**Subject: right-angle fitting for our small vacuum lines**

We build pump carts and gauge lines for laboratories and chip-making tools. Many lines have to turn a corner close to the pump, and we need a rigid 90 degree vacuum elbow with a KF25 flange at each end. We would take 5,000 a year and aim to pay no more than €25 each. Seals and clamps we buy ourselves.

Both ends must join ordinary ISO 2861 KF25 parts: flange 40 mm across, rim 3 mm thick, back sloping at 15 degrees to a neck of at most 28 mm. Our centring rings have a lip 26 mm across and 2 mm high, a web 3.9 mm thick, and an O-ring of 28 mm inside diameter with a 5 mm cord. The clamp is about 55 by 72 mm and 16 mm wide, so 8 mm behind each face must stay free all round.

Without clamps, the elbow must fit a pocket 85 by 85 mm. It often hangs from a gauge port, so please keep it under 150 g. The ports must stand square within 1 degree, because the lines are rigid.

The lines run down to 1e-6 mbar and are vented with nitrogen at up to 1.3 bar absolute. We need at least 10 l/s for air in molecular flow, and a helium leak below 1e-9 mbar l/s. Gas may pass either way: air, nitrogen, argon, water vapour and mild exhaust, but no wet halogens. Normal running is 10 to 120 °C, with short bakes at 180 °C.

Our technicians brush the elbow through and wash it for reuse, so nothing inside may trap dirt or gas. The outside must wipe clean.

# The design

## What the brief fixes, and what it leaves

The flange outside, the seal and the clamp are fixed. Free are the body, its path, its wall, and how the ends join it.

- **Pressure.** Vacuum puts 1 bar on the outside; venting puts 1.3 bar absolute inside. I size the wall for 1.5 bar across it, which covers both.
- **End force.** The O-ring seals on a circle of about 33 mm, or 855 mm². Vacuum pulls the joint together with 855 × 0.101 = 87 N. Venting parts it with only 855 × 0.03 = 26 N.
- **Flow.** 10 l/s asks for a bore of about 22 mm on a path near 95 mm.
- **Leakage and cleaning.** These matter more than strength: no crevices, no porous metal, and every seam within reach of a tool.

## Turning the corner

| Layout | What it gives | Verdict |
| --- | --- | --- |
| Machined from one block | No seams. Clamps reaching 27.5 mm sideways and 8 mm behind the face allow legs of about 35.5 mm, but the blank is then 55.5 × 55.5 × 40 mm, about 1 kg | Too much metal and cutting for €25 |
| One-piece casting | Little waste | Risk of porosity at 1e-9 mbar l/s; both ends still need machining |
| Two straight tubes, mitred | Cheap tube, short legs | A third, oval seam at the corner, where a straight grinding tool cannot follow the root |
| Bent tube with a flange stub on each end | Smooth path, two round seams near the ports | Chosen |

The chosen layout buys about 0.4 kg of metal (two bar blanks of 0.12 kg and 0.14 kg of tube), and both stubs are the same part.

## Tube and radius

The neck may be 28 mm at most. A 25.4 × 1.65 tube has a bore of 22.1 mm and would give 10.6 l/s, with little to spare. A 28 mm tube would sit on the limit with nothing left for tolerance. I take 26.9 × 1.5, a stock pipe diameter, with a bore of 23.9 mm.

The centre-line radius is 37 mm. The outer side stretches by about 13.45 / 37 = 36%, which annealed 304 can take (it typically stretches over 45% before breaking), and thins to about 1.5 / 1.36 = 1.1 mm. The pocket would allow a 47 mm radius. That would leave only 0.07 mm more wall there, lengthen each leg by 10 mm and cut the flow to 11.7 l/s.

The path is 58.1 mm of arc plus two straights of 18 mm: 94.1 mm. In centimetres, the conductance is 12.1 × 2.39³ / (9.41 + 1.33 × 2.39) = 13 l/s.

## Where the seams go

Within the 28 mm allowed for the neck, a socket over the tube would have a wall of only (28 − 26.9) / 2 = 0.55 mm, and it would leave a crevice that leaks gas slowly. I use square butt welds through the whole wall.

Each seam lies 12.7 mm behind its seal face. The stub then has 6.4 mm of parallel neck between the root blend and the seam, which gives the torch room and keeps heat off the face. The bend carries another 5.3 mm of straight tube, so the weld is clear of the thinned curve. The leg is 37 + 5.3 + 12.7 = 55 mm. A 50 mm leg with the same radius and stub would leave 0.3 mm of straight.

The weld root must not stand in the bore. Each port is ground to 24.4 mm through the stub and 3 mm past the seam, then tapers over 2.3 mm to the tube's 23.9 mm. The seam keeps (26.9 − 24.4) / 2 = 1.25 mm of wall. Grinding to 25 mm would leave 0.95 mm.

## The sealing end

- **Recess:** 26.2 mm across and 2.5 mm deep. The ring's lip has 0.2 mm of play on diameter and 0.5 mm of depth to spare, so the web stops on the face and not the lip on the floor.
- **Seal face:** flat from 26.6 to 39.4 mm after the edge breaks. The web sets the O-ring's squeeze at (5 − 3.9) / 5 = 22%. Tool marks run in circles, since a radial scratch would cross the seal.
- **Back:** 15 degrees. A 2 mm radius blends it into the neck and ends at 29.9 mm diameter; the clamp has the slope outside that.
- **Edges:** 0.3 mm radii on the rim, and 0.2 mm chamfers at the mouths of recess and bore.

## Materials and processes at 5,000 a year

All pieces are stainless steel 304. It suits the listed gases, welds without filler and stands the bake. 316L would cost more and earns its price only with harsher gases.

| Piece | Count | Stock | Process | What the process asks |
| --- | --- | --- | --- | --- |
| Bend | 1 | Annealed 304 tube, 26.9 × 1.5 | Drawn cold over a mandrel, grips sawn off, ends faced and bored | Stock size; a close mandrel and wiper die, as the radius is tight at 1.4 times the diameter; straight ends for boring and welding |
| Flange | 2 | 304 hollow bar, 41.3 outside, 22.2 inside | Turned; seal face and recess together in a second chucking | Round shape; blended root; no parted surface used as a seal |

Hollow bar saves drilling the core out of 10,000 stubs. Stub and bend are both bored to 24.2 mm before welding, so their walls match and 0.1 mm a side remains for grinding.

Stock and port caps are bought in; the customer supplies rings, O-rings and clamps.

## Joining it square

1. Deburr and degrease the three pieces and lay the bend in a right-angle jig.
2. Bring each stub in along its port axis, centre it on an expanding plug in the common bore, and tack it.
3. Draw the plugs, purge with argon, and TIG-weld both seams without filler.
4. Grind the roots from the ports, brush the bore and dress the outer beads flush.
5. Mask the seal faces and polish the outside.
6. Check angle and flatness, passivate, wash, test with helium and cap the ports.

## Check against the brief

| Target | Verdict |
| --- | --- |
| KF25 interface | Met in nominal size: 40 mm, 3 mm, 15 degrees, neck 26.9 mm. The fit of the root blend in the clamp is to be tested |
| 8 mm free behind each face | Met. Each clamp ends at least 47 mm from the other port's axis, beyond half its longer side (36 mm). A nut that reaches further is turned outward |
| Pocket 85 × 85 mm | Met: 75 × 75 mm over the rims |
| Under 150 g | Met: about 122 g, from some 15.6 cm³ of steel |
| Square within 1 degree | 90 degrees by design; to be tested after welding |
| 1e-6 mbar to 1.3 bar absolute | Strength met. At 1.5 bar the stress is 0.15 × 12.2 / 1.25 = 1.5 MPa at the seam and about 0.15 × 12 / 1.1 = 1.6 MPa on the bend's outer side; 304 yields above 100 MPa even at 180 °C. Under vacuum's 0.1 MPa, a tube of 1.1 mm wall all round is far from buckling, at about 2.2 × 193,000 × (1.1 / 26.9)³ = 29 MPa. Base pressure to be tested |
| 10 l/s | Met by calculation: 13 l/s, the same either way |
| Leak below 1e-9 mbar l/s | To be tested on every piece |
| Gases and temperatures | Met for the 304 body, a steel in common use up to about 400 °C; the seals need a suitable rubber such as FKM |
| Brushed through, wiped clean | Met by an open bore of at least 23.9 mm and flush seams |
| €25 | Not costed: prices for stock, bending, turning, welding and leak testing must be added up before release. Served by stock tube, hollow bar, one stub design and 304 |

Weak spots and open points:

- The seal faces are exposed. A light scratch can be polished out in circles; a dent scraps the elbow.
- Sawing must leave enough metal for facing the bend. The first pieces must show that both weld faces clean up all round.
- The 1.1 mm outer wall is an estimate, to be measured on a cut bend.
- The 55 mm legs cannot take the place of 50 mm ones in a rigid line without moving a neighbour. Whether any must is still to be asked of the buyer.

design.py (build123d, millimetres) builds the pieces and their assembly, and ends with product, the parts list, where each made piece names the folder of its shop programs. Its other words: bodies: what moves as one, the first standing still; joins: how the copies of a body hold; order: each copy with the way it comes from, and how far; yearly: how many are made in a year; spec: the ratings, loads, sizes and flows of such a product.

FILE: design.py
"""KF25 90 degree vacuum elbow: a tube bend with a turned flange stub butt-welded to each end."""
from math import radians, sin, tan

from build123d import *


# Flange to ISO 2861 KF25: the recess takes the centring ring, the back takes the clamp
FLANGE_D = 40
RIM_T = 3
RECESS_D = 26.2
RECESS_DEPTH = 2.5
BACK_ANGLE = 15  # taper of the back
ROOT_R = 2  # blend from back to neck: bears the clamp's load and ends inside its bore
RIM_R = 0.3  # both edges of the rim
EDGE_BREAK = 0.2  # mouths of recess and bore

# Body
TUBE_D = 26.9
WALL = 1.5  # drawn even and round, though the bend's outer side thins to about 1.1
BEND_R = 37  # centre line
BEND_ANGLE = 90
LEG = 55
BORE_D = TUBE_D - 2 * WALL
ROOT_T = RIM_T + (FLANGE_D - TUBE_D) / 2 * tan(radians(BACK_ANGLE))

# Butt welds: each lies in straight tube, with the same machined bore on both sides
STUB_L = 12.7
TANGENT_L = LEG - BEND_R - STUB_L  # straight left on each end of the bend
PORT_D = 24.4  # ground through stub and weld root; 25 would leave this tube too little wall
SIZED_L = 3  # the port's bore goes so far into the bend, then tapers down to the tube's

LEAN = 16.5
POSE = Pos(Z=TUBE_D / 2 + BEND_R * sin(radians(LEAN))) * Rot(X=-LEAN) * Rot(Z=90 - BEND_ANGLE / 2)

# Seal faces, with z pointing out of the port
LEFT_PORT = Plane(POSE * Rot(Z=BEND_ANGLE) * Pos(BEND_R, TANGENT_L + STUB_L) * Rot(X=-90))
RIGHT_PORT = Plane(POSE * Pos(BEND_R, -TANGENT_L - STUB_L) * Rot(X=90))


def make_bend():
    """Quarter ring of tube about z, from +x to +y, with a short straight on each end, bored to match the stub."""
    with BuildPart() as bend:
        with BuildSketch(Plane.XZ):
            with Locations((BEND_R, 0)):
                Circle(TUBE_D / 2)
                Circle(BORE_D / 2, mode=Mode.SUBTRACT)
        revolve(axis=Axis.Z, revolution_arc=BEND_ANGLE)
        for end in bend.faces().filter_by(GeomType.PLANE):
            extrude(end, TANGENT_L)
            with Locations(Plane(end).offset(TANGENT_L - SIZED_L)):
                Cylinder(PORT_D / 2, SIZED_L, align=(Align.CENTER, Align.CENTER, Align.MIN), mode=Mode.SUBTRACT)
                Cone(BORE_D / 2, PORT_D / 2, TANGENT_L - SIZED_L,
                     align=(Align.CENTER, Align.CENTER, Align.MAX), mode=Mode.SUBTRACT)
    return bend.part


def make_flange():
    """KF25 weld stub: seal face on z = 0, neck toward -z."""
    with BuildPart() as flange:
        with BuildSketch(Plane.XZ) as section:
            Polygon((0, 0), (0, -STUB_L), (TUBE_D / 2, -STUB_L), (TUBE_D / 2, -ROOT_T),
                    (FLANGE_D / 2, -RIM_T), (FLANGE_D / 2, 0), align=None)
            fillet(section.vertices().sort_by_distance((TUBE_D / 2, -ROOT_T))[0], ROOT_R)
            fillet(section.vertices().group_by(Axis.X)[-1], RIM_R)
        revolve(axis=Axis.Z)
        CounterBoreHole(PORT_D / 2, RECESS_D / 2, RECESS_DEPTH)
        circles = flange.edges().filter_by(GeomType.CIRCLE)
        recess_mouth = circles.sort_by_distance((RECESS_D / 2, 0, 0))[0]
        bore_mouth = circles.sort_by_distance((PORT_D / 2, 0, -RECESS_DEPTH))[0]
        chamfer([recess_mouth, bore_mouth], EDGE_BREAK)
    return flange.part


if __name__ == "__main__":
    bend, flange = make_bend(), make_flange()
    assembly = Compound(children=[
        POSE * bend,  # Bend-1
        LEFT_PORT.location * flange,  # Flange-1
        RIGHT_PORT.location * flange,  # Flange-2
    ])

MATERIAL = "stainless steel 304"
# One look for the whole outside: the seal faces are masked and stay fine-turned
STAINLESS = {"material": MATERIAL, "finish": "polished stainless steel", "inside": "brushed stainless steel"}
PORTS = {"Flange-1": LEFT_PORT, "Flange-2": RIGHT_PORT}

product = {
    "name": "KF25 90 degree vacuum elbow",
    "yearly": 5000,
    "pieces": {
        "Bend": {"folder": "bend", **STAINLESS},
        "Flange": {"folder": "flange", **STAINLESS},
    },
    "bodies": {"elbow": ["Bend-1", *PORTS]},
    # Tacked in a right-angle jig whose expanding plugs centre stub and bend by their common bore,
    # then TIG butt-welded through the wall, no filler, argon inside; root and bead are ground flush
    "joins": [[name, "Bend-1", "weld"] for name in PORTS],
    "order": [
        {"put": ["Bend-1"]},
        *[{"put": [name], "from": list(port.z_dir), "travel": STUB_L} for name, port in PORTS.items()],
    ],
    "spec": {
        "mates": [[name, "KF25 flange", list(port.origin), list(port.z_dir)] for name, port in PORTS.items()],
        "vacuum": ["Bend-1", *PORTS],
        "wetted": ["Bend-1", *PORTS],
        "meets": ["air", "N2", "Ar", "water vapour"],
        "mbar": 1e-7,
        "bar": 1.5,  # absolute, without an outer ring on the seals
        "bake_c": 200,  # short bakes, with FKM seals
        "range_c": [-10, 150],
        "grams": 122,
        "loads": [{"in": "Bend-1", "bar": 1.5}],  # the absolute rating taken as the pressure across the wall
        "flows": [{"of": "nitrogen", "bar": 1.5, "bore": BORE_D,
                   "in": list(LEFT_PORT.offset(-ROOT_T).origin), "out": list(RIGHT_PORT.offset(-ROOT_T).origin)}],
    },
}
